Subject: Solar panel for curved boat and caravan roofs

Hello,

We fit out small boats and caravans, and our customers want to keep a 12 V battery charged while they are away. Glass panels are too heavy and won't follow the roof. Please design us a flexible monocrystalline solar panel, of which we would sell 20,000 a year.

We need at least 90 W in full sun, at 16 V or more. Our charge controllers must never see over 30 V from one panel, even on a bright morning at -30 C. On 24 V boats three panels are joined in series, and one in shade must not stop the others.

The free roof area is 1,200 x 750 mm. Roofs curve along the longer side of this area only, down to a radius of 500 mm. They may not be drilled or recessed. A sliding hatch passes 25 mm above the roof; away from the cable connection the panel should be no thicker than 3 mm, so that ropes don't catch. One person fits it overhead, so 3 kg is the limit.

It lives outdoors in salt spray, from -30 to 80 C, and the electrical connection must meet IP65. Keep live metal 10 mm or more from the panel's edge. Each pole needs at least 0.8 m of free lead, and people will pull on the leads: allow for 50 N in any direction. They must plug into our extension cables, which use the common solar plugs with 4 mm contacts. Plus ends in the female (8 mm barrel), minus in the male.

We can pay about 60 euros ex works.

Our works does assembly, soldering, laminating and toolmaking. Regular subcontractors cover machining, castings, plastics, rubber, presswork, wire, cutting and printing, and we buy from the usual electrical distributors.

Regards,
Purchasing, boat and caravan equipment

---

**What the roof and the battery settle**

The panel must give 90 W between two voltage limits, from an area of 1,200 x 750 mm. It has three hard cases: bending to a 500 mm radius, daily heating and cooling of brittle cells joined by copper, and a 50 N pull on a lead whose housing can't be screwed to anything.

**Enough volts from a small area**

1. *Cells cut in three.* A standard 156.75 mm wafer gives about 0.52 V whatever its size, and 16 V needs over 30 in series.
   - Whole wafers lose: 36 of them in four columns would be 1,427 mm long.
   - Halves lose too. Thirty-six use only 18 wafers, or 18 x 4.6 = 83 W. Forty-eight in series reach about 30 V open circuit before any frost.
   - Thirds fit: 72 strips of 156.75 x 52.25 mm, 36 in series by 2 in parallel. They give 36 x 0.52 = 18.7 V and 2 x 2.95 A, or 110 W bare. After losses in film and wiring I rate the panel at 100 W, 18 V and 5.6 A.

2. *Four columns of 18, two of them reversed.* The left pair has plus at the top and the right pair minus, so one bus at the bottom joins them and both poles end at the top. With all columns the same way up, a return conductor would have to run the panel's length, besides the one that the mid-point needs. With gaps of 2 mm, and of 9 mm in the middle for the mid-point's conductor, the cells cover 640 mm of the 670 mm width.

3. *Ordinary cells with five busbars.* Back-contact cells would shade less, but cost more per watt. The price aim decides this.

**A stack that bends about its cells**

4. *Equal skins, no carrier.* The plies are 0.35 mm PET, 0.7 mm clear polyurethane, 0.7 mm polyurethane and 0.35 mm PET: 2.1 mm in all. Equal skins put the cells on the neutral plane. I draw the panel flexed to 440 mm, tighter than asked. There the skins strain by 1.05/440 = 0.24%, and the faces of the 0.2 mm cells by 0.1/440 = 0.02%. A 1 mm glass-fibre carrier would resist footsteps better, but adds 0.70 m2 x 1.9 kg = 1.3 kg and breaks both the mass and the thickness limits.

5. *PET outside.* A fluoropolymer front film would weather longer, but costs several times as much. I take a UV-stabilised, hydrolysis-resistant PET for the price aim. The back is white and the front clear.

6. *A wave between the strips.* Five tinned copper ribbons, 1 x 0.2 mm, join each strip's front to the next one's back. PET expands by some 17 millionths per kelvin more than silicon, so a 70 K day moves each 54.25 mm pitch by 0.065 mm. Over the bare 2 mm gap that is 3% strain, every day. I leave 14 mm unsoldered, in a shallow wave, which brings it to about 0.5%. The wave reaches 0.5 mm from the cells' middle; this sets the 0.7 mm of encapsulant. At one end of each string the ribbons run to the bus without a wave; their life under daily heat movement is to be tested.

7. *Buses of 5 x 0.3 mm.* They carry 5.6/1.5 = 3.7 A/mm2, flat and well cooled. The bottom bus ends 11.5 mm from the panel's edge. A middle bus of the same wire, 1 m long, brings the mid-point from there to the box, 2 mm clear of the cells on either side. It carries current only while half the panel is bypassed, and then loses 5.6 x 5.6 x 0.012 = 0.4 W. Even if the cells hold it fast, a 70 K day strains it by only 70 x 14/1,000,000 = 0.1%, so it needs no wave.

**Getting the current out without touching the roof**

8. *Box on the sunny side.* Behind the panel it would need a recess. It stands in a 55 mm top margin, clear of the cells. The leads leave from its ends: upright glands, with an 18 mm nut on even a 10 mm box, would hit the hatch. Lid included, the top is 2.1 + 0.6 + 17 + 2 = 21.7 mm above the roof.

9. *Tails through the film.* A copper tail from each top bus rises through 8 x 3 mm slots in the front plies, a larger window in the box floor and a slot in a contact, and is folded onto the contact. The middle bus ends in such a tail too. Silicone potting then fills slots, joints and box.

10. *Glue carries the pull.* The load goes through collet, nut, neck and box into a 0.6 mm silicone bed, not through the solder. For 50 N upwards at the nut's nose, 80 mm from the middle, the bed sees 50/2,300 + 50 x 80/44,000 = 0.11 MPa.

11. *A gland that seals and grips separately.* The nut drives a collet, and this pushes a conical EPDM seal 3 mm into a 6 degree seat, squeezing its wall by 18 to 24%. The nut's own cone closes six toothed fingers 0.35 mm into the jacket. The nut stops on a shoulder, so the squeeze doesn't depend on the fitter.

12. *Two bypass diodes, one across each half.*
   - With one for all 36 strips, a shaded strip could see 35 x 0.52 = 18 V in reverse near short circuit, and scorch film and roof. With two it sees 17 x 0.52 = 9 V. It can still turn 9 x 2.95 = 27 W into heat over its 82 cm2, so hot spots on a glued-down panel are to be tested before release.
   - Past a wholly shaded panel the two lead a series partner's current, and lose 2 x 0.32 x 5.6 = 3.6 W. A 90 mm box with two contacts, at some 23 K/W, would let them reach 80 + 3.6 x 23 = 163 C, over the 150 C usual for such diodes. The box is therefore 122 mm long, and three wide copper contacts spread the heat: some 23 x 90/122 = 17 K/W.

**How each family is made**

- Films: die-cut to one outline, 1,050 x 670 mm with R10 corners; the two front plies get slots.
- Ribbons, buses and tails: soft flat wire, bought solder-coated, fed, formed and cut. They need one section throughout.
- Box (PBT-GF30), lid (PC), nuts and collets (PA6): injection moulded in flame-retardant grades, with draft and even walls. Openings in the box floor let the tool form the lid's ledges without lifters.
- Contacts: stamped in a progressive die from 0.8 mm copper, then tinned. Both ends use the same part; the middle one is a plain plate.
- Seals: compression moulded, parted at the wide end, away from the sealing faces.
- Bought: cell strips, diodes, 2.5 mm2 solar cable, and the plugs that the brief fixes.

**Order of assembly**

1. Solder strips and ribbons into four strings; join these with buses and tails.
2. Stack backsheet, rear encapsulant, cells, white cover slips, front encapsulant and front film, with the tails through the slots.
3. Lay the tails flat between PTFE tapes that shut the slots. Fuse the stack flat under vacuum at 150 C, then raise the tails.
4. Solder the two diodes across the three contacts and heat-stake these in the box.
5. Thread the leads through nuts, collets and seals into the necks. Tighten the nuts, then solder the leads.
6. Glue the box over the tails; fold and solder these. Fit the plugs.
7. Pour the potting and snap on the lid while it is wet, so that its lip is sealed in.
8. Test power and insulation.

**Where it stands against the brief**

- 90 W, 16 V: met by calculation with cells at 25 C, where the trade rates its panels: 100 W at 18 V. On a hot roof both fall by about 0.4% per kelvin, so cells at 75 C give some 80 W at 14.4 V. That is below your two figures, and only 0.6 V above the 13.8 V that keeps a 12 V battery full, before the controller's own drop. So the hot roof stays open: please tell us whether 90 W and 16 V must hold there too. Two more strips in each column would give just 14.4 x 40/36 = 16 V there, and at -30 C some 22.5 x 40/36 x 1.165 = 29.1 V, too close to your 30 V.
- 30 V at -30 C: met by estimate. 22.5 V open circuit rises by 0.3% per kelvin to about 26 V.
- Roof area: met, 1,050 x 670 mm.
- 3 mm thickness: met, 2.1 mm.
- 25 mm under the hatch: met, 21.7 mm, as long as the roof adhesive is no thicker than 3 mm.
- 3 kg: met, about 2.3 kg, most of it skins and encapsulant.
- 500 mm radius: strains are low; cracking of cells to be tested.
- No drilling or recess: met; the whole back is glued down.
- Live metal 10 mm from the edge: met, 11.5 mm at the bottom bus, measured on the flat panel. The cells may therefore lie at most 1.5 mm out of place.
- Free lead of 0.8 m: met, about 0.96 m. Plugs: met.
- 50 N pull, IP65, salt and -30 to 80 C: to be tested.
- Shaded panel in series: the diodes lead the others' current past it, but that they stand the heat isn't shown. Their temperature, estimated at 80 + 3.6 W x 17 K/W = 141 C on an 80 C panel, is only 9 K below the usual 150 C. It is to be tested, and with it that of the film under the box; if either gets too hot, contacts and box must grow. Hot spots in a partly shaded panel are still to be tested too, before release.
- 60 euros: not costed; subcontractors' prices for 20,000 a year must settle it before tools are ordered. Ordinary cells, PET skins, one film outline and one contact for both ends serve it.

Weak spots that are still open:

- Nothing stops a fitter from overbending the panel. The fitting instructions, still to be written, must give the 500 mm limit.
- Without a carrier, point loads can crack cells. Will anyone step on the panel? If so, it needs a stiffer back within your 3 mm and 3 kg.
- The potted box can't be repaired, so a failed diode costs the whole panel. We need your word on whether that will do.

design.py (build123d, millimetres) builds the pieces and their assembly, and ends with product, the parts list, where each made piece names the folder of its shop programs. Its other words: bodies: what moves as one, the first standing still; joins: how the copies of a body hold; flexible: thin and springy; order: each copy with the way it comes from, and how far; stands: false if it is held, hung or bolted down; mounted: what a wall, door or bench holds; set: formed after fitting; in_place: wound, tied or threaded where it sits; yearly: how many are made in a year; spec: the ratings, loads, sizes and flows of such a product; tools: tool points with their payload; harnesses: wires and cables with their ends, holds and runs, cut to length.

FILE: design.py
from math import atan, degrees, radians, sin, tan

from build123d import *


# Cells: four strings of 18 strips, 36 in series by 2 in parallel: 36 x 0.52 V and 2 x 2.95 A give 110 W bare, 102 W laminated
WAFER, CELL_T, CELL_CORNER, GAP, AISLE = 156.75, 0.2, 9, 2, 9  # the aisle between the middle columns takes the middle bus
COLUMNS, ROWS, CUTS, BUSBARS = 4, 18, 3, 5
STRIP = WAFER / CUTS
PITCH = STRIP + GAP
FIELD = ROWS * PITCH

# Laminate: levels count from the middle of the cells, toward the sun
LENGTH, WIDTH, CORNER_R, TOP_MARGIN = 1050, 670, 10, 55
BOTTOM_MARGIN = LENGTH - FIELD - TOP_MARGIN
BOW_R, LEAN = 440, 5
BOW = degrees(FIELD / BOW_R)
BACK_T, EVA_T, FILM_T = 0.35, 0.7, 0.35  # equal skins put cells and ribbons on the neutral plane
BACK_LEVEL = -EVA_T - BACK_T
SLOT_L, SLOT_W = 8, 3  # for the tails, under the box
LABEL_L, LABEL_W, LABEL_T = 100, 10, 0.1
LABELS = [(268, 5.5), (0, 10.5)]

# Tinned flat wire. A move is a straight length, or (degrees toward the sun, radius)
RIBBON_W, RIBBON_T, BUS_W, BUS_T, SOLDER_T = 1, 0.2, 5, 0.3, 0.025
RIBBON_PITCH = WAFER / BUSBARS
RIBBON_LEVEL = (CELL_T + RIBBON_T) / 2
REACH = STRIP / 2 - 1  # from a strip's middle to a ribbon's tip
STEP_L, HUMP_L, HUMP_H = 4, 5, 0.2  # an unsoldered wave from one strip's front to the next one's back takes up heat movement
LAP_L = REACH + PITCH / 2 - STEP_L / 2 - HUMP_L
BUS_Y = GAP + BUS_W / 2
BUS_IN, BUS_OUT = 17.5, 306.5
BOX_Y = 26
TAIL_X, TAIL_R, TAIL_LAP = 40, 1, 5.5

# Junction box: z = 0 lies on its bed of adhesive
BED_T, BEAD = 0.6, 0.8
BOX_L, BOX_W, BOX_H, BOX_R, LID_T, LID_EDGE = 122, 22, 17, 3, 2, 1.2
WALL, FLOOR, DRAFT, ROOT_R, PLAY = 2, 1.6, 1, 0.4, 0.15
SLOPE = tan(radians(DRAFT))
ROOM_L, ROOM_W = BOX_L - 2 * WALL, BOX_W - 2 * WALL
WINDOW_L, WINDOW_W, POT_H = 10, 5, 16
RIB_Y, RIB_T, RIB_GAP = 5.6, 1.3, 0.4  # potting fills the gap between rib and lug
LEDGE_L, LEDGE_Y, LEDGE_Z, LEDGE_H, LEDGE_WINDOW = 5, 4.8, 8, 2, 6
HOOK_X, HOOK_W, HOOK_T, HOOK_H, BARB, LIP_T, LIP_H = 52.5, 4.2, 1.3, 11.5, 0.7, 1.2, 2
PEG_X, MID_PEG_X, PEG_Y, PEG_D, PEG_HOLE, HEAD_D, HEAD_H = 31.5, -8, 3, 2, 2.5, 3.8, 1
DIODE_X = 16  # each diode bridges a gap between two contacts, so far from the middle
CONTACT_W, CONTACT_T, CONTACT_GAP, CONTACT_R = 15, 0.8, 4, 0.8
LUG_X, LUG_H, EYE_D = 48, 11.5, 2.8

# Glands: the nut stops on the neck's shoulder, and the collet on its mouth
GLAND_Z, SHOULDER_D, SHOULDER_X = 8.5, 16, 62
NECK_D, NECK_L, THREAD_PITCH, RUN_OUT = 14, 10, 1.5, 1
MOUTH_X = SHOULDER_X + NECK_L
NUT_D, NUT_L, NUT_R, NUT_FLUTES, NUT_FLUTE_D, NUT_FLUTE_L = 17, 18, 1, 8, 4, 5
SEAT_D, SEAT_A, SEAL_BORE, SEAL_L = 9, 6, 4.9, 5
SEAT_SLOPE = tan(radians(SEAT_A))
COLLET_D, COLLET_BORE, COLLET_L, SPIGOT_L, FLANGE_D, FLANGE_T = 7.8, 5.7, 7, 3, 11.5, 1.2
FINGERS, SLIT_W, TIP_D, TIP_L, TIP_A, BITE = 6, 1, 6.4, 1.2, 20, 0.35
TIP_SLOPE = tan(radians(TIP_A))
CABLE_D = 5
LEAD_IN, LEAD_L, DRAPE = 28.8, 967, 90  # inside and outside the gland, and points along it

# PV female and PV male solar connectors with 4 mm contacts
PLUG_D, PLUG_BACK, PLUG_NUT_L, FLUTES, FLUTE_D = 18.8, 36, 18, 8, 3
BARREL_D, BARREL_L, COLLAR_D, COLLAR_L = 8, 22.5, 9.2, 4.5
SLEEVE_D, MOUTH_D, MOUTH_L, BORE_D, BORE_L, PIN_D, PIN_L = 12, 9.7, 5, 8.1, 23, 4, 9.5
O_RING_D, O_RING_CORD = 10.2, 1.2  # the mouth squeezes the cord by 21%
PLUS_X, MINUS_X, PLUG_Y = -286, -114, -70


def lap(length, level):
    """A straight length of ribbon that flexes with the panel."""
    return -degrees(length / BOW_R), BOW_R + level


def jog(length, rise):
    """Two opposite bends that take a ribbon to another level."""
    angle, flex = 2 * degrees(atan(rise / length)), degrees(length / 2 / BOW_R)
    radius = length / 2 / sin(radians(abs(angle)))
    return [(angle - flex, radius), (-angle - flex, radius)]


OVER_STRIP = [lap(LAP_L, RIBBON_LEVEL), *jog(HUMP_L, HUMP_H)]
RIBBON = [*OVER_STRIP, *jog(STEP_L, -2 * (RIBBON_LEVEL + HUMP_H)), *jog(HUMP_L, HUMP_H), lap(LAP_L, -RIBBON_LEVEL)]
FRONT_RIBBON = [*OVER_STRIP, *jog(STEP_L, -2 * RIBBON_LEVEL - HUMP_H), GAP + BUS_W - STEP_L / 2]
REAR_RIBBON = [lap(REACH + PITCH / 2, -RIBBON_LEVEL), GAP + BUS_W]
TAIL_LEVEL = -(CELL_T + BUS_T) / 2
TAIL_RISE = EVA_T + FILM_T + BED_T + FLOOR + CONTACT_T + BUS_T / 2 - TAIL_LEVEL
TAIL = [BOX_Y - GAP - TAIL_R, (90, TAIL_R), TAIL_RISE - 2 * TAIL_R, (-90, TAIL_R), TAIL_LAP]
MIDDLE_BUS = [GAP + BUS_W, lap(FIELD, TAIL_LEVEL), BOX_Y - TAIL_R, *TAIL[1:]]
UP = (Align.CENTER, Align.CENTER, Align.MIN)


def on_bow(along, x=0):
    """The place on the cells' middle surface, so far along the bow; z points to the sun."""
    return Pos(x, 0, -BOW_R) * Rot(-degrees(along / BOW_R), 0, 0) * Pos(0, 0, BOW_R)


TOP, BOTTOM = on_bow(FIELD / 2), on_bow(-FIELD / 2) * Rot(0, 0, 180)


def layer(level, thick, slotted=False):
    """One flat sheet of LENGTH x WIDTH, as it lies flexed: bowed over the cells, straight in both end margins."""
    slip = radians(BOW) * (level + thick / 2)  # flat, all edges are flush; flexed, the sheets are drawn slipping, not stretching
    with BuildPart() as sheet:
        with BuildSketch(Plane(TOP * Plane.XZ.location)):
            with Locations((0, level + thick / 2)):
                Rectangle(WIDTH, thick)
        revolve(axis=Axis((0, 0, -BOW_R), (1, 0, 0)), revolution_arc=BOW)
        for end, margin in ((TOP, TOP_MARGIN), (BOTTOM, BOTTOM_MARGIN - slip)):
            with BuildSketch(Plane(end).offset(level)) as outline:
                Rectangle(WIDTH, margin, align=(Align.CENTER, Align.MIN))
                fillet(outline.vertices().group_by(Axis.Y)[-1], CORNER_R)
                if slotted and end is TOP:
                    with Locations((-TAIL_X, BOX_Y), (0, BOX_Y), (TAIL_X, BOX_Y)):
                        SlotOverall(SLOT_L, SLOT_W, mode=Mode.SUBTRACT)
            extrude(amount=thick)
    return sheet.part


def make_backsheet():
    return layer(BACK_LEVEL, BACK_T)


def make_rear_encapsulant():
    return layer(-EVA_T, EVA_T)


def make_front_encapsulant():
    return layer(0, EVA_T, slotted=True)


def make_front_film():
    return layer(EVA_T, FILM_T, slotted=True)


def make_label():
    """A white slip that is laminated in: one over the outer end of the minus bus, one over the tails."""
    with BuildPart() as label:
        Box(LABEL_L, LABEL_W, LABEL_T, align=UP)
    return label.part


def make_middle_cell():
    with BuildPart() as cell:
        with BuildSketch(Plane(on_bow(STRIP / 2) * Plane.XZ.location)):
            Rectangle(WAFER, CELL_T)
        revolve(axis=Axis((0, 0, -BOW_R), (1, 0, 0)), revolution_arc=degrees(STRIP / BOW_R))
    return cell.part


def make_corner_cell():
    with BuildPart() as cell:
        add(make_middle_cell())
        chamfer(cell.edges().group_by(SortBy.LENGTH)[0].group_by(Axis.Y)[-1], CELL_CORNER)
    return cell.part


def flat_wire(width, thick, moves):
    """Flat wire that starts at the origin along +y."""
    with BuildPart() as wire:
        with BuildLine() as path:
            at, way = Vector(), Vector(0, 1, 0)
            for move in moves:
                if isinstance(move, tuple):
                    angle, radius = move
                    chord = 2 * radius * sin(radians(abs(angle) / 2))
                    run = TangentArc(at, at + way.rotate(Axis.X, angle / 2) * chord, tangent=way)
                else:
                    run = Line(at, at + way * move)
                at, way = run @ 1, run % 1
        with BuildSketch(Plane.XZ):
            Rectangle(width, thick)
        sweep(path=path.wire())
    return wire.part


def make_ribbon():
    return flat_wire(RIBBON_W, RIBBON_T, RIBBON)


def make_front_end_ribbon():
    return flat_wire(RIBBON_W, RIBBON_T, FRONT_RIBBON)


def make_rear_end_ribbon():
    return flat_wire(RIBBON_W, RIBBON_T, REAR_RIBBON)


def make_top_bus():
    return flat_wire(BUS_W, BUS_T, [BUS_OUT - BUS_IN])


def make_bottom_bus():
    return flat_wire(BUS_W, BUS_T, [2 * BUS_OUT])


def make_middle_bus():
    """From under the bottom bus, up between the middle columns and into the box, where it ends as a tail."""
    return flat_wire(BUS_W, BUS_T, MIDDLE_BUS)


def make_bus_tail():
    return flat_wire(BUS_W, BUS_T, TAIL)


def box_room():
    """The inside of the box, from its rim down to its floor."""
    with BuildPart() as room:
        with BuildSketch(Plane.XY.offset(BOX_H)):
            RectangleRounded(ROOM_L, ROOM_W, BOX_R - WALL)
        extrude(amount=FLOOR - BOX_H, taper=DRAFT)
        fillet(room.edges().group_by(Axis.Z)[0], ROOT_R)
    return room.part


def box_windows():
    """Openings in the floor, for the tails and under the ledges; 4.5 mm or more of bonded floor lies round each."""
    with BuildPart() as windows:
        with BuildSketch():
            with GridLocations(TAIL_X, 0, 3, 1):
                RectangleRounded(WINDOW_L, WINDOW_W, BOX_R - WALL)
        extrude(amount=FLOOR, taper=DRAFT)
        with BuildSketch():
            with GridLocations(2 * HOOK_X, 0, 2, 1):
                Rectangle(LEDGE_WINDOW, 2 * (RIB_Y + LEDGE_Z * SLOPE))
        extrude(amount=LEDGE_Z, taper=DRAFT)
    return windows.part


def neck_bore():
    """The tapered seat of the seal, at the +x end; the rubber bulges into its inner half."""
    depth = MOUTH_X - ROOM_L / 2 + WALL / 2
    with BuildPart() as bore:
        with Locations(Pos(MOUTH_X, 0, GLAND_Z) * Rot(0, -90, 0)):
            Cone(SEAT_D / 2, SEAT_D / 2 - depth * SEAT_SLOPE, depth, align=UP)
    return bore.part


def make_junction_box(staked=True):
    rib_top, rib_from, rib_to = LEDGE_Z + LEDGE_H, LUG_X + RIB_GAP, (ROOM_L + WALL) / 2
    with BuildPart() as box:
        for height in (BOX_H - GLAND_Z, -GLAND_Z):
            with BuildSketch(Plane.XY.offset(GLAND_Z)):
                RectangleRounded(BOX_L, BOX_W, BOX_R)
            extrude(amount=height, taper=DRAFT)
        for d, x in ((SHOULDER_D, SHOULDER_X), (NECK_D, MOUTH_X)):  # gland necks
            with BuildSketch(Plane.YZ):
                with Locations((0, GLAND_Z)):
                    Circle(d / 2)
            extrude(amount=x, both=True)
        for hollow in (box_room(), neck_bore(), Rot(0, 0, 180) * neck_bore()):
            add(hollow, mode=Mode.SUBTRACT)
        with BuildSketch(Plane.XY.offset(rib_top)):  # ribs back the lugs against a pull on the leads
            with GridLocations(rib_from + rib_to, 2 * RIB_Y + RIB_T, 2, 2):
                Rectangle(rib_to - rib_from, RIB_T)
        extrude(amount=FLOOR - rib_top, taper=-DRAFT)
        add(box_windows(), mode=Mode.SUBTRACT)
        with BuildSketch(Plane.YZ.offset(-HOOK_X), Plane.YZ.offset(HOOK_X)):  # ledges on them take the lid's hooks
            Polygon((LEDGE_Y, LEDGE_Z), (RIB_Y, LEDGE_Z), (RIB_Y, rib_top), (LEDGE_Y, LEDGE_Z + LEDGE_H / 4), align=None)
            mirror(about=Plane.YZ)
        extrude(amount=LEDGE_L / 2, both=True)
        with Locations(*[(x, y, FLOOR) for x in (-PEG_X, MID_PEG_X, PEG_X) for y in (-PEG_Y, PEG_Y)]):  # pegs, heat-staked over the contacts
            Cylinder(PEG_D / 2, CONTACT_T, align=UP)
            with Locations((0, 0, CONTACT_T)):
                d = HEAD_D if staked else PEG_D
                Cylinder(d / 2, HEAD_H * (HEAD_D / d) ** 2, align=UP)
    return box.part


def make_adhesive_bed():
    """Neutral-cure silicone on plasma-treated film; it takes up heat movement, and stands out as a bead round the box."""
    with BuildPart() as bed:
        with BuildSketch():
            RectangleRounded(BOX_L + 2 * BEAD, BOX_W + 2 * BEAD, BOX_R + BEAD)
        extrude(amount=-BED_T)
        extrude(box_windows().faces().group_by(Axis.Z)[0], amount=BED_T, mode=Mode.SUBTRACT)
    return bed.part


def make_lid():
    """z = 0 lies on the rim of the box."""
    shrink, face, catch = (BOX_H - GLAND_Z) * SLOPE, LEDGE_Y - PLAY, LEDGE_Z - PLAY - BOX_H
    with BuildPart() as lid:
        with BuildSketch(Plane.YZ.offset(-HOOK_X), Plane.YZ.offset(HOOK_X)):  # hooks with a stout root and a lead-in
            Polygon((face - HOOK_T, 0), (face - HOOK_T + HOOK_H * SLOPE, -HOOK_H), (face, -HOOK_H), (face + BARB, catch - BARB),
                    (face + BARB, catch), (face, catch), (face, -LIP_H - BARB), (face + BARB, -LIP_H), (face + BARB, 0), align=None)
            mirror(about=Plane.YZ)
        extrude(amount=HOOK_W / 2, both=True)
        with BuildSketch():
            with GridLocations(2 * HOOK_X, 0, 2, 1):
                Rectangle(HOOK_W, ROOM_W)
        extrude(amount=-HOOK_H, taper=DRAFT, mode=Mode.INTERSECT)
        with BuildSketch():
            RectangleRounded(BOX_L - 2 * shrink, BOX_W - 2 * shrink, BOX_R - shrink)
        extrude(amount=LID_T, taper=DRAFT)
        chamfer(lid.edges().group_by(Axis.Z)[-1], LID_EDGE)
        underside = lid.faces().sort_by(SortBy.AREA)[-1]
        fillet([edge for root in underside.inner_wires() for edge in root.edges()], ROOT_R)
        with BuildSketch():  # a lip all round locates it, and seals it by dipping into the potting
            RectangleRounded(ROOM_L - 2 * PLAY, ROOM_W - 2 * PLAY, BOX_R - WALL)
            RectangleRounded(ROOM_L - 2 * (PLAY + LIP_T), ROOM_W - 2 * (PLAY + LIP_T), ROOT_R, mode=Mode.SUBTRACT)
        extrude(amount=-LIP_H)
    return lid.part


def make_contact():
    """A plate for diode and tail, with an upright solder lug for the lead; z = 0 lies on the floor of the box."""
    with BuildPart() as contact:
        with BuildLine(Plane.XZ) as path:
            FilletPolyline((DIODE_X + CONTACT_GAP / 2, CONTACT_T / 2), (LUG_X - CONTACT_T / 2, CONTACT_T / 2),
                           (LUG_X - CONTACT_T / 2, LUG_H - FLOOR), radius=CONTACT_R + CONTACT_T / 2)
        with BuildSketch(Plane.YZ.offset(DIODE_X + CONTACT_GAP / 2)):
            Rectangle(CONTACT_W, CONTACT_T, align=(Align.CENTER, Align.MIN))
        sweep(path=path.line)
        with Locations((PEG_X, -PEG_Y), (PEG_X, PEG_Y)):
            Hole(PEG_HOLE / 2)
        with BuildSketch():  # the tail comes up through this slot
            with Locations((TAIL_X, 0)):
                SlotOverall(SLOT_L, SLOT_W)
        extrude(amount=CONTACT_T, mode=Mode.SUBTRACT)
        with BuildSketch(Plane.YZ.offset(LUG_X)):
            with Locations((0, GLAND_Z - FLOOR)):
                Circle(EYE_D / 2)
        extrude(amount=-CONTACT_T, mode=Mode.SUBTRACT)
    return contact.part


def make_middle_contact():
    """A flat plate that joins the middle bus to both diodes; z = 0 lies on the floor of the box."""
    with BuildPart() as contact:
        Box(2 * DIODE_X - CONTACT_GAP, CONTACT_W, CONTACT_T, align=UP)
        with Locations((MID_PEG_X, -PEG_Y), (MID_PEG_X, PEG_Y)):
            Hole(PEG_HOLE / 2)
        with BuildSketch():
            SlotOverall(SLOT_L, SLOT_W)
        extrude(amount=CONTACT_T, mode=Mode.SUBTRACT)
    return contact.part


def make_bypass_diode():
    """TO-263: the cathode tab lies on the contact nearer to plus, both anode legs on the one nearer to minus."""
    with BuildPart() as diode:
        with BuildSketch(Plane.XZ):
            Polygon((-11.2, 0), (-1, 0), (-1, 4.4), (-10, 4.4), (-10, 1.3), (-11.2, 1.3), align=None)
        extrude(amount=5, both=True)
        with BuildSketch(Plane.XZ.offset(-2.54), Plane.XZ.offset(2.54)):
            Polygon((-1, 2.4), (0.6, 2.4), (1.6, 0), (4.4, 0), (4.4, 0.5), (2, 0.5), (1, 2.9), (-1, 2.9), align=None)
        extrude(amount=0.5, both=True)
    return diode.part


def make_potting():
    """It covers the lower half of the lid's lip, and leaves 1 mm of sealed air to swell into."""
    with BuildPart() as potting:
        add(box_room())
        add(box_windows())
        split(bisect_by=Plane.XY.offset(POT_H), keep=Keep.BOTTOM)
        extrude(potting.faces().group_by(Axis.Z)[0], amount=BED_T)
        with BuildSketch(Plane.XY.offset(-BED_T)):
            with GridLocations(TAIL_X, 0, 3, 1):
                SlotOverall(SLOT_L, SLOT_W)
        extrude(amount=-FILM_T - EVA_T)
        add(make_junction_box(), mode=Mode.SUBTRACT)
        add(Pos(0, 0, BOX_H) * make_lid(), mode=Mode.SUBTRACT)
        for x in (-DIODE_X, DIODE_X):
            add(Pos(x, 0, FLOOR + CONTACT_T) * make_bypass_diode(), mode=Mode.SUBTRACT)
        add(Pos(0, 0, FLOOR) * make_middle_contact(), mode=Mode.SUBTRACT)
        add(BOX.inverse() * MIDDLE_TAIL * flat_wire(BUS_W, BUS_T + 2 * SOLDER_T, TAIL), mode=Mode.SUBTRACT)
        for end, tail in zip(ENDS, TAILS):
            add(end * Pos(0, 0, FLOOR) * make_contact(), mode=Mode.SUBTRACT)
            add(BOX.inverse() * tail * flat_wire(BUS_W, BUS_T + 2 * SOLDER_T, TAIL), mode=Mode.SUBTRACT)
            with Locations(end * Pos(LUG_X, 0, GLAND_Z) * Rot(0, 90, 0)):
                Cylinder(CABLE_D / 2, MOUTH_X - LUG_X, align=UP, mode=Mode.SUBTRACT)
    return potting.solids().sort_by(SortBy.VOLUME)[-1]


def make_gland_seal():
    """At its free size, which slips in flush with the neck's mouth: the collet drives it on, and so squeezes its wall by 18 to 24%."""
    with BuildPart() as seal:
        Cone(SEAT_D / 2, SEAT_D / 2 - SEAL_L * SEAT_SLOPE, SEAL_L, align=UP)
        Hole(SEAL_BORE / 2)
    return seal.part


def make_gland_collet():
    """z = 0 lies on the neck's mouth. The lead spreads its fingers; the nut's cone shuts them again, with their teeth in the jacket."""
    r, bore, cable, spigot, tooth = COLLET_D / 2, COLLET_BORE / 2, CABLE_D / 2, SEAT_D / 2 - PLAY, COLLET_L - TIP_L
    with BuildPart() as collet:
        with BuildSketch(Plane.XZ):
            Polygon((bore + (SPIGOT_L + FLANGE_T) * SLOPE, -SPIGOT_L), (spigot - SPIGOT_L * SEAT_SLOPE, -SPIGOT_L), (spigot, 0),
                    (FLANGE_D / 2, 0), (FLANGE_D / 2, FLANGE_T), (r + ROOT_R, FLANGE_T), (r, FLANGE_T + ROOT_R),
                    (TIP_D / 2 + TIP_L * TIP_SLOPE, tooth), (TIP_D / 2, COLLET_L), (cable, COLLET_L),
                    (cable - BITE, tooth + BITE), (cable - BITE, tooth), (cable, tooth - BITE), (bore, FLANGE_T), align=None)
        revolve(axis=Axis.Z)
        with BuildSketch(Plane.XY.offset(FLANGE_T)):
            with PolarLocations(bore, FINGERS):
                Rectangle(bore, SLIT_W)
        extrude(amount=COLLET_L, taper=-DRAFT / 2, mode=Mode.SUBTRACT)
    return collet.part


def nut_bore():
    """A relief at the mouth, the M14 x 1.5 thread, room for the collet's flange, and the cone for its fingers."""
    r, floor, tips = NECK_D / 2, NECK_L + FLANGE_T + PLAY, NECK_L + COLLET_L
    with BuildPart() as bore:
        with BuildSketch(Plane.XZ):
            Polygon((0, 0), (r + PLAY, 0), (r, RUN_OUT), (r, floor - ROOT_R), (r - ROOT_R, floor), (TIP_D / 2 + (tips - floor) * TIP_SLOPE, floor),
                    (TIP_D / 2 - (NUT_L - tips) * TIP_SLOPE, NUT_L), (0, NUT_L), align=None)
        revolve(axis=Axis.Z)
    return bore.part


def make_gland_nut():
    """Open at z = 0. A spanner in the flutes of its nose draws it onto the shoulder with 1 N m."""
    with BuildPart() as nut:
        Cone(NUT_D / 2, NUT_D / 2 - NUT_L * SLOPE, NUT_L, align=UP)
        fillet(nut.edges().sort_by(Axis.Z)[-1], NUT_R)
        with Locations((0, 0, NUT_L - NUT_FLUTE_L)), PolarLocations((NUT_D - NUT_R) / 2, NUT_FLUTES):
            Cone(NUT_FLUTE_D / 2, NUT_FLUTE_D / 2 + NUT_L * SLOPE, NUT_L, align=UP, mode=Mode.SUBTRACT)
        add(nut_bore(), mode=Mode.SUBTRACT)
        fillet(nut.faces().sort_by(Axis.Z)[-1].inner_wires()[0].edges(), ROOT_R)
    return nut.part


def plug_body():
    """What both connectors share: the cable enters the cap nut at z = 0."""
    with BuildPart() as body:
        Cylinder(PLUG_D / 2, PLUG_BACK, align=UP)
        fillet(body.edges().sort_by(Axis.Z)[0], 4)
        with PolarLocations(PLUG_D / 2 + 0.7, FLUTES):
            Cylinder(FLUTE_D / 2, PLUG_NUT_L, align=UP, mode=Mode.SUBTRACT)
        with BuildSketch(Plane.XY.offset(PLUG_NUT_L)):
            Circle(PLUG_D / 2)
            Circle(7, mode=Mode.SUBTRACT)
        extrude(amount=3, mode=Mode.SUBTRACT)
    return body.part


def make_female_connector():
    """PV female: barrel with its socket, sealing step and two latch arms."""
    with BuildPart() as plug:
        add(plug_body())
        with Locations((0, 0, PLUG_BACK)):
            Cylinder(COLLAR_D / 2, COLLAR_L, align=UP)
            Cylinder(BARREL_D / 2, BARREL_L, align=UP)
            Cylinder(PIN_D / 2, BARREL_L, align=UP, mode=Mode.SUBTRACT)
            with Locations((0, 0, COLLAR_L / 2)):
                Torus((O_RING_D - O_RING_CORD) / 2, O_RING_CORD / 2)
        with BuildSketch(Plane.XZ):
            with Locations((0, PLUG_BACK)):
                Polygon((6.8, 0), (7.9, 0), (7.9, 11.2), (8.6, 11.2), (7.5, 16), (6.8, 16), align=None)
            mirror(about=Plane.YZ)
        extrude(amount=1.8, both=True)
    return plug.part


def make_male_connector():
    """PV male: sleeve round the pin, and two bridges for the latch arms."""
    with BuildPart() as plug:
        add(plug_body())
        with Locations((0, 0, PLUG_BACK)):
            Cylinder(SLEEVE_D / 2, BORE_L, align=UP)
            with Locations((0, 0, BORE_L - 11)):
                Box(PLUG_D - 1, 6, 3, align=UP)
                with GridLocations(14.1, 0, 2, 1):
                    Box(1.9, 4, 3, align=UP, mode=Mode.SUBTRACT)
            Cylinder(BORE_D / 2, BORE_L, align=UP, mode=Mode.SUBTRACT)
            with Locations((0, 0, BORE_L - MOUTH_L)):
                Cylinder(MOUTH_D / 2, MOUTH_L, align=UP, mode=Mode.SUBTRACT)
            Cylinder(PIN_D / 2, PIN_L, align=UP)
    return plug.part


LEANING = Rot(90 - LEAN, 0, 0) * Pos(0, 0, BOW_R)
PANEL = Pos(0, 0, -(LEANING * make_backsheet()).bounding_box().min.Z) * LEANING
BOX = PANEL * TOP * Pos(0, BOX_Y, EVA_T + FILM_T + BED_T)
ENDS = [Rot(0, 0, 180), Rot(0, 0, 0)]  # plus on the left, minus on the right
TAILS = [PANEL * TOP * Pos(x, GAP, TAIL_LEVEL) for x in (-TAIL_X, TAIL_X)]
MIDDLE_TAIL = PANEL * TOP * Pos(0, GAP, TAIL_LEVEL)  # the middle bus has a tail's shape from here on
BUS = Pos(0, BUS_Y, (BUS_T - CELL_T) / 2) * Rot(0, 0, -90)
PLUGS = [Pos(x, PLUG_Y, PLUG_D / 2) * Rot(0, 0, 90) * Rot(-90, 0, 0) for x in (PLUS_X, MINUS_X)]

# A strip is (string, number from the string's plus end). The left two strings run down, the right two up
STRIPS = [(c, n) for c in range(COLUMNS) for n in range(ROWS)]
MIDDLES = [s for s in STRIPS if s[1] % CUTS == 1]
CORNERS = [s for s in STRIPS if s not in MIDDLES]
LINKED = [s for s in STRIPS if s[1] < ROWS - 1]


def strip_at(c, n):
    pair = ENDS[c // 2]
    x = (c - (COLUMNS - 1) / 2) * (WAFER + GAP) + (c // 2 - 0.5) * (AISLE - GAP)
    return PANEL * Pos(x, 0, 0) * pair * on_bow((n - (ROWS - 1) / 2) * PITCH)


def ribbons_at(strip, level):
    return [strip * on_bow(-REACH, (k - (BUSBARS - 1) / 2) * RIBBON_PITCH) * Pos(0, 0, level) for k in range(BUSBARS)]


def gland_at(end, x):
    return BOX * end * Pos(x, 0, GLAND_Z) * Rot(0, 90, 0)


if __name__ == "__main__":
    corner_cell, middle_cell = make_corner_cell(), make_middle_cell()
    ribbon, front_ribbon, rear_ribbon = make_ribbon(), make_front_end_ribbon(), make_rear_end_ribbon()
    assembly = Compound(children=[
        PANEL * make_backsheet(),  # Backsheet-1
        PANEL * make_rear_encapsulant(),  # Rear encapsulant-1
        PANEL * make_front_encapsulant(),  # Front encapsulant-1
        PANEL * make_front_film(),  # Front film-1
        *[strip_at(c, n) * Rot(0, 0, 0 if n % CUTS else 180) * corner_cell for c, n in CORNERS],  # Corner cell
        *[strip_at(c, n) * middle_cell for c, n in MIDDLES],  # Middle cell
        *[at * ribbon for c, n in LINKED for at in ribbons_at(strip_at(c, n), RIBBON_LEVEL)],  # Ribbon
        *[at * front_ribbon for c in range(COLUMNS) for at in ribbons_at(strip_at(c, ROWS - 1), RIBBON_LEVEL)],  # Front end ribbon
        *[at * rear_ribbon for c in range(COLUMNS) for at in ribbons_at(strip_at(c, 0) * Rot(0, 0, 180), -RIBBON_LEVEL)],  # Rear end ribbon
        *[PANEL * TOP * Pos(x, 0, 0) * BUS * make_top_bus() for x in (-BUS_OUT, BUS_IN)],  # Top bus
        PANEL * BOTTOM * Pos(-BUS_OUT, 0, 0) * BUS * make_bottom_bus(),  # Bottom bus-1
        PANEL * on_bow(-FIELD / 2) * Pos(0, -GAP - BUS_W, TAIL_LEVEL) * make_middle_bus(),  # Middle bus-1
        *[at * make_bus_tail() for at in TAILS],  # Bus tail
        *[PANEL * TOP * Pos(x, y, BUS_T - CELL_T / 2) * make_label() for x, y in LABELS],  # Label
        BOX * make_adhesive_bed(),  # Adhesive bed-1
        BOX * make_junction_box(),  # Junction box-1
        *[BOX * end * Pos(0, 0, FLOOR) * make_contact() for end in ENDS],  # Contact
        BOX * Pos(0, 0, FLOOR) * make_middle_contact(),  # Middle contact-1
        *[BOX * Pos(x, 0, FLOOR + CONTACT_T) * make_bypass_diode() for x in (-DIODE_X, DIODE_X)],  # Bypass diode
        BOX * make_potting(),  # Potting-1
        BOX * Pos(0, 0, BOX_H) * make_lid(),  # Lid-1
        *[gland_at(end, MOUTH_X - SPIGOT_L) * Rot(180, 0, 0) * make_gland_seal() for end in ENDS],  # Gland seal
        *[gland_at(end, MOUTH_X) * make_gland_collet() for end in ENDS],  # Gland collet
        *[gland_at(end, SHOULDER_X) * make_gland_nut() for end in ENDS],  # Gland nut
        PLUGS[0] * make_female_connector(),  # Female connector-1
        PLUGS[1] * make_male_connector(),  # Male connector-1
    ])


def point(place, x=0, y=0, z=0):
    return tuple((place * Pos(x, y, z)).position)


def way(place, sign=1):
    return tuple(Plane(place).z_dir * sign)


def cell(c, n):
    return f"Middle cell-{MIDDLES.index((c, n)) + 1}" if (c, n) in MIDDLES else f"Corner cell-{CORNERS.index((c, n)) + 1}"


def ribbons(c, n):
    """The five ribbons that lie on strip n and under strip n + 1."""
    name, row = ("Ribbon", LINKED.index((c, n))) if (c, n) in LINKED else ("Rear end ribbon" if n < 0 else "Front end ribbon", c)
    return [f"{name}-{row * BUSBARS + k + 1}" for k in range(BUSBARS)]


def put(copies, place, travel=20, sign=1):
    return {"put": copies, "from": way(place, sign), "travel": travel}


def string(c):
    """The stringer lays strips and ribbons in turn."""
    steps = [{"put": [cell(c, 0)]}, put(ribbons(c, -1), strip_at(c, 0), sign=-1), put(ribbons(c, 0), strip_at(c, 0))]
    for n in range(1, ROWS):
        steps += [put([cell(c, n)], strip_at(c, n)), put(ribbons(c, n), strip_at(c, n))]
    return {"group": f"string {c + 1}", "steps": steps}


def lead(k, net, colour, plug, route):
    """From the contact's lug, through the gland, over the top edge and down behind the panel."""
    end, lug, grip = PLUGS[k], gland_at(ENDS[k], LUG_X), gland_at(ENDS[k], MOUTH_X + COLLET_L - TIP_L)
    curve = Spline(point(gland_at(ENDS[k], SHOULDER_X + NUT_L + CABLE_D)), *route, point(end, z=-CABLE_D), tangents=(way(lug), way(end)), tangent_scalars=(1, 1))
    drape = [list(curve @ (i / DRAPE)) for i in range(DRAPE)]
    return {"name": f"{colour.title()} lead", "after": "Junction box-1",  # it goes into the empty neck, with nut, collet and seal threaded on it
            "ends": {"lug": {"on": f"Contact-{k + 1}", "by": "solder", "at": point(lug), "out": way(lug), "after": f"Gland nut-{k + 1}"},
                     "plug": {"on": plug, "drawn": plug, "by": "MC4", "at": point(end), "out": way(end, -1), "fitted_in_place": True, "keyed": "male and female"}},
            "holds": {"gland": {"by": f"Gland collet-{k + 1}", "at": point(grip), "along": way(grip), "after": f"Gland nut-{k + 1}"}},
            "runs": [["lug", LEAD_IN, "gland"], {"via": ["gland", LEAD_L, *drape, "plug"], "dressed": True}],
            "cables": [{"kind": f"1x2.5 {colour} solar cable", "d": CABLE_D, "from": "lug", "to": "plug", "cores": [[net, "1", "1", colour, 6]]}]}


RED_ROUTE = [point(BOX, -102, 7, 11), point(BOX, -108, 24, 14), point(BOX, -98, 44, 9), point(BOX, -82, 54, -18),
             (-86, PLUG_Y, 650), (-146, PLUG_Y, 300), (PLUS_X + 70, PLUG_Y, 55)]
BLACK_ROUTE = [point(BOX, 104, 9, 8), point(BOX, 120, 30, 5), point(BOX, 138, 42, -18), (121, PLUG_Y - 40, 700),
               (16, PLUG_Y - 20, 520), (-29, PLUG_Y, 280), (MINUS_X + 55, PLUG_Y, 50)]
CELL = "monocrystalline solar cell 156.75 x 52.25 x 0.2, five busbars, 0.52 V 2.95 A 1.53 W"
TINNED = {"material": "copper ETP", "finish": "tin"}  # the flat wire comes soft and solder-coated on its spool
NYLON = {"material": "PA6 V0", "finish": "black plastic"}
M14 = {"d": NECK_D, "pitch": THREAD_PITCH}
NECK_THREADS = [{"male": True, **M14, "from": [s * MOUTH_X, 0, GLAND_Z], "to": [s * SHOULDER_X, 0, GLAND_Z]} for s in (-1, 1)]
NUT_THREADS = [{"male": False, **M14, "from": [0, 0, RUN_OUT], "to": [0, 0, NECK_L + RUN_OUT]}]

product = {
    "name": "Flexible monocrystalline solar panel, 100 W",
    "yearly": 20000,
    "pieces": {
        # Both skins are UV-stabilised, hydrolysis-resistant solar grades of PET
        "Backsheet": {"folder": "backsheet", "material": "PET", "finish": "white plastic", "flexible": True},
        "Rear encapsulant": {"folder": "rear_encapsulant", "material": "rubber PU", "finish": "clear"},
        "Front encapsulant": {"folder": "front_encapsulant", "material": "rubber PU", "finish": "clear"},
        "Front film": {"folder": "front_film", "material": "PET", "finish": "clear", "flexible": True},
        "Label": {"folder": "label", "material": "PET", "finish": "white plastic"},
        # The cells' colour is that of their nitride coat
        "Corner cell": {"bought": CELL + ", outer third", "material": "crystal silicon", "finish": "#06060f plastic", "grams": 3.8},
        "Middle cell": {"bought": CELL + ", middle third", "material": "crystal silicon", "finish": "#06060f plastic", "grams": 3.8},
        "Ribbon": {"folder": "ribbon", **TINNED},
        "Front end ribbon": {"folder": "front_end_ribbon", **TINNED},
        "Rear end ribbon": {"folder": "rear_end_ribbon", **TINNED},
        "Top bus": {"folder": "top_bus", **TINNED},
        "Bottom bus": {"folder": "bottom_bus", **TINNED},
        "Middle bus": {"folder": "middle_bus", **TINNED, "set": True},
        "Bus tail": {"folder": "bus_tail", **TINNED, "set": True},
        "Adhesive bed": {"folder": "adhesive_bed", "material": "silicone", "finish": "black rubber"},
        "Junction box": {"folder": "junction_box", "material": "PBT-GF30 V0", "finish": "black plastic", "set": True, "threads": NECK_THREADS},
        "Lid": {"folder": "lid", "material": "PC V0", "finish": "black plastic"},
        "Contact": {"folder": "contact", **TINNED},  # copper spreads the diodes' heat
        "Middle contact": {"folder": "middle_contact", **TINNED},
        # One across each half of the circuit: both lead a series string's current past a shaded panel, and then lose 3.6 W
        "Bypass diode": {"bought": "trench Schottky bypass diode 45 V 30 A, 0.32 V forward when hot, TO-263", "finish": "black plastic", "grams": 1.5},
        "Potting": {"folder": "potting", "material": "silicone", "finish": "black rubber"},
        "Gland seal": {"folder": "gland_seal", "material": "rubber EPDM", "finish": "black rubber"},
        "Gland collet": {"folder": "gland_collet", **NYLON, "flexible": True},
        "Gland nut": {"folder": "gland_nut", **NYLON, "threads": NUT_THREADS},
        "Female connector": {"bought": "PV female solar cable plug, MC4 type, 1000 V 30 A, IP67", "finish": "black plastic", "grams": 11},
        "Male connector": {"bought": "PV male solar cable plug, MC4 type, 1000 V 30 A, IP67", "finish": "black plastic", "grams": 11},
    },
    "bodies": {"panel": ["Backsheet-1"]},
    "joins": [
        ["Rear encapsulant-1", "Backsheet-1", "glue"],  # the melted encapsulant is the laminate's adhesive
        ["Front encapsulant-1", "Rear encapsulant-1", "glue"],
        ["Front film-1", "Front encapsulant-1", "glue"],
        *[[f"Label-{k}", "Front encapsulant-1", "glue"] for k in (1, 2)],
        *[[cell(c, n), ply, "glue"] for c, n in STRIPS for ply in ("Rear encapsulant-1", "Front encapsulant-1")],
        *[[r, cell(c, n), "solder"] for c, n in STRIPS for r in ribbons(c, n - 1) + ribbons(c, n)],
        *[[r, f"Top bus-{c // 2 + 1}", "solder"] for c in range(COLUMNS) for r in ribbons(c, -1 if c < 2 else ROWS - 1)],
        *[[r, "Bottom bus-1", "solder"] for c in range(COLUMNS) for r in ribbons(c, ROWS - 1 if c < 2 else -1)],
        *[[f"Bus tail-{k}", f"{other}-{k}", "solder"] for k in (1, 2) for other in ("Top bus", "Contact")],
        ["Middle bus-1", "Rear encapsulant-1", "glue"],
        *[["Middle bus-1", other, "solder"] for other in ("Bottom bus-1", "Middle contact-1")],
        *[["Junction box-1", contact, "stake"] for contact in ("Contact-1", "Middle contact-1", "Contact-2")],
        *[[f"Bypass diode-{k}", contact, "solder"] for k in (1, 2) for contact in (f"Contact-{k}", "Middle contact-1")],
        ["Adhesive bed-1", "Front film-1", "glue"],  # bed and potting go on liquid and bond as they cure
        ["Junction box-1", "Adhesive bed-1", "glue"],
        ["Potting-1", "Junction box-1", "glue"],
        ["Lid-1", "Junction box-1", "snap"],
    ],
    "harnesses": [lead(0, "PV+", "red", "Female connector-1", RED_ROUTE), lead(1, "PV-", "black", "Male connector-1", BLACK_ROUTE)],
    "order": [
        {"group": "cell matrix", "steps": [
            {"put": ["Bottom bus-1"]},
            *[step for c in range(COLUMNS) for step in (string(c), put([f"@string {c + 1}"], PANEL * BOTTOM, sign=-1))],
            put(["Top bus-1", "Top bus-2"], BOX),
            put(["Bus tail-1", "Bus tail-2"], BOX, sign=-1),
            put(["Middle bus-1"], PANEL * BOTTOM, sign=-1)]},
        {"put": ["Backsheet-1"]},
        put(["Rear encapsulant-1"], PANEL, BOW_R),
        put(["@cell matrix"], PANEL, BOW_R),
        put(["Label-1", "Label-2"], BOX),
        put(["Front encapsulant-1"], PANEL, BOW_R),
        put(["Front film-1"], PANEL, BOW_R),
        # The tails are laid flat between PTFE tapes that shut the slots; the stack is fused under vacuum at 150 C; the tails are raised
        {"group": "box", "steps": [
            {"put": ["Middle contact-1"]},
            put(["Bypass diode-1", "Bypass diode-2"], BOX),
            put(["Contact-1", "Contact-2"], BOX, sign=-1),
            put(["Junction box-1"], BOX, 30, -1),
            *[put([f"{name}-{k + 1}"], gland_at(end, 0)) for k, end in enumerate(ENDS) for name in ("Gland seal", "Gland collet", "Gland nut")]]},
        {"put": ["Adhesive bed-1"], "in_place": "poured"},  # laid as a bead, which the box presses flat in a jig
        put(["@box"], BOX, 30),
        put(["Female connector-1", "Male connector-1"], PLUGS[0]),
        {"put": ["Potting-1"], "in_place": "poured"},
        put(["Lid-1"], BOX),  # while the potting is wet, so that it sets round lip and hooks
    ],
    "stands": False,
    "mounted": ["Backsheet-1"],
    # Volts, amps and watts are what the panel gives in full sun; ka is its own short-circuit current
    "spec": {"volts": 18, "amps": 5.6, "watts": 100, "ka": 0.006, "watts_lost": 4, "cooling": "AN", "ip": 65, "grams": 2300,
             "swap": {"pull": way(PLUGS[0], -1), "grip": "Female connector-1", "release": "latch", "live": False, "tools": True},
             "mates": [["Female connector-1", "PV female", point(PLUGS[0], z=PLUG_BACK), way(PLUGS[0])],
                       ["Male connector-1", "PV male", point(PLUGS[1], z=PLUG_BACK + BORE_L), way(PLUGS[1])]]},
}
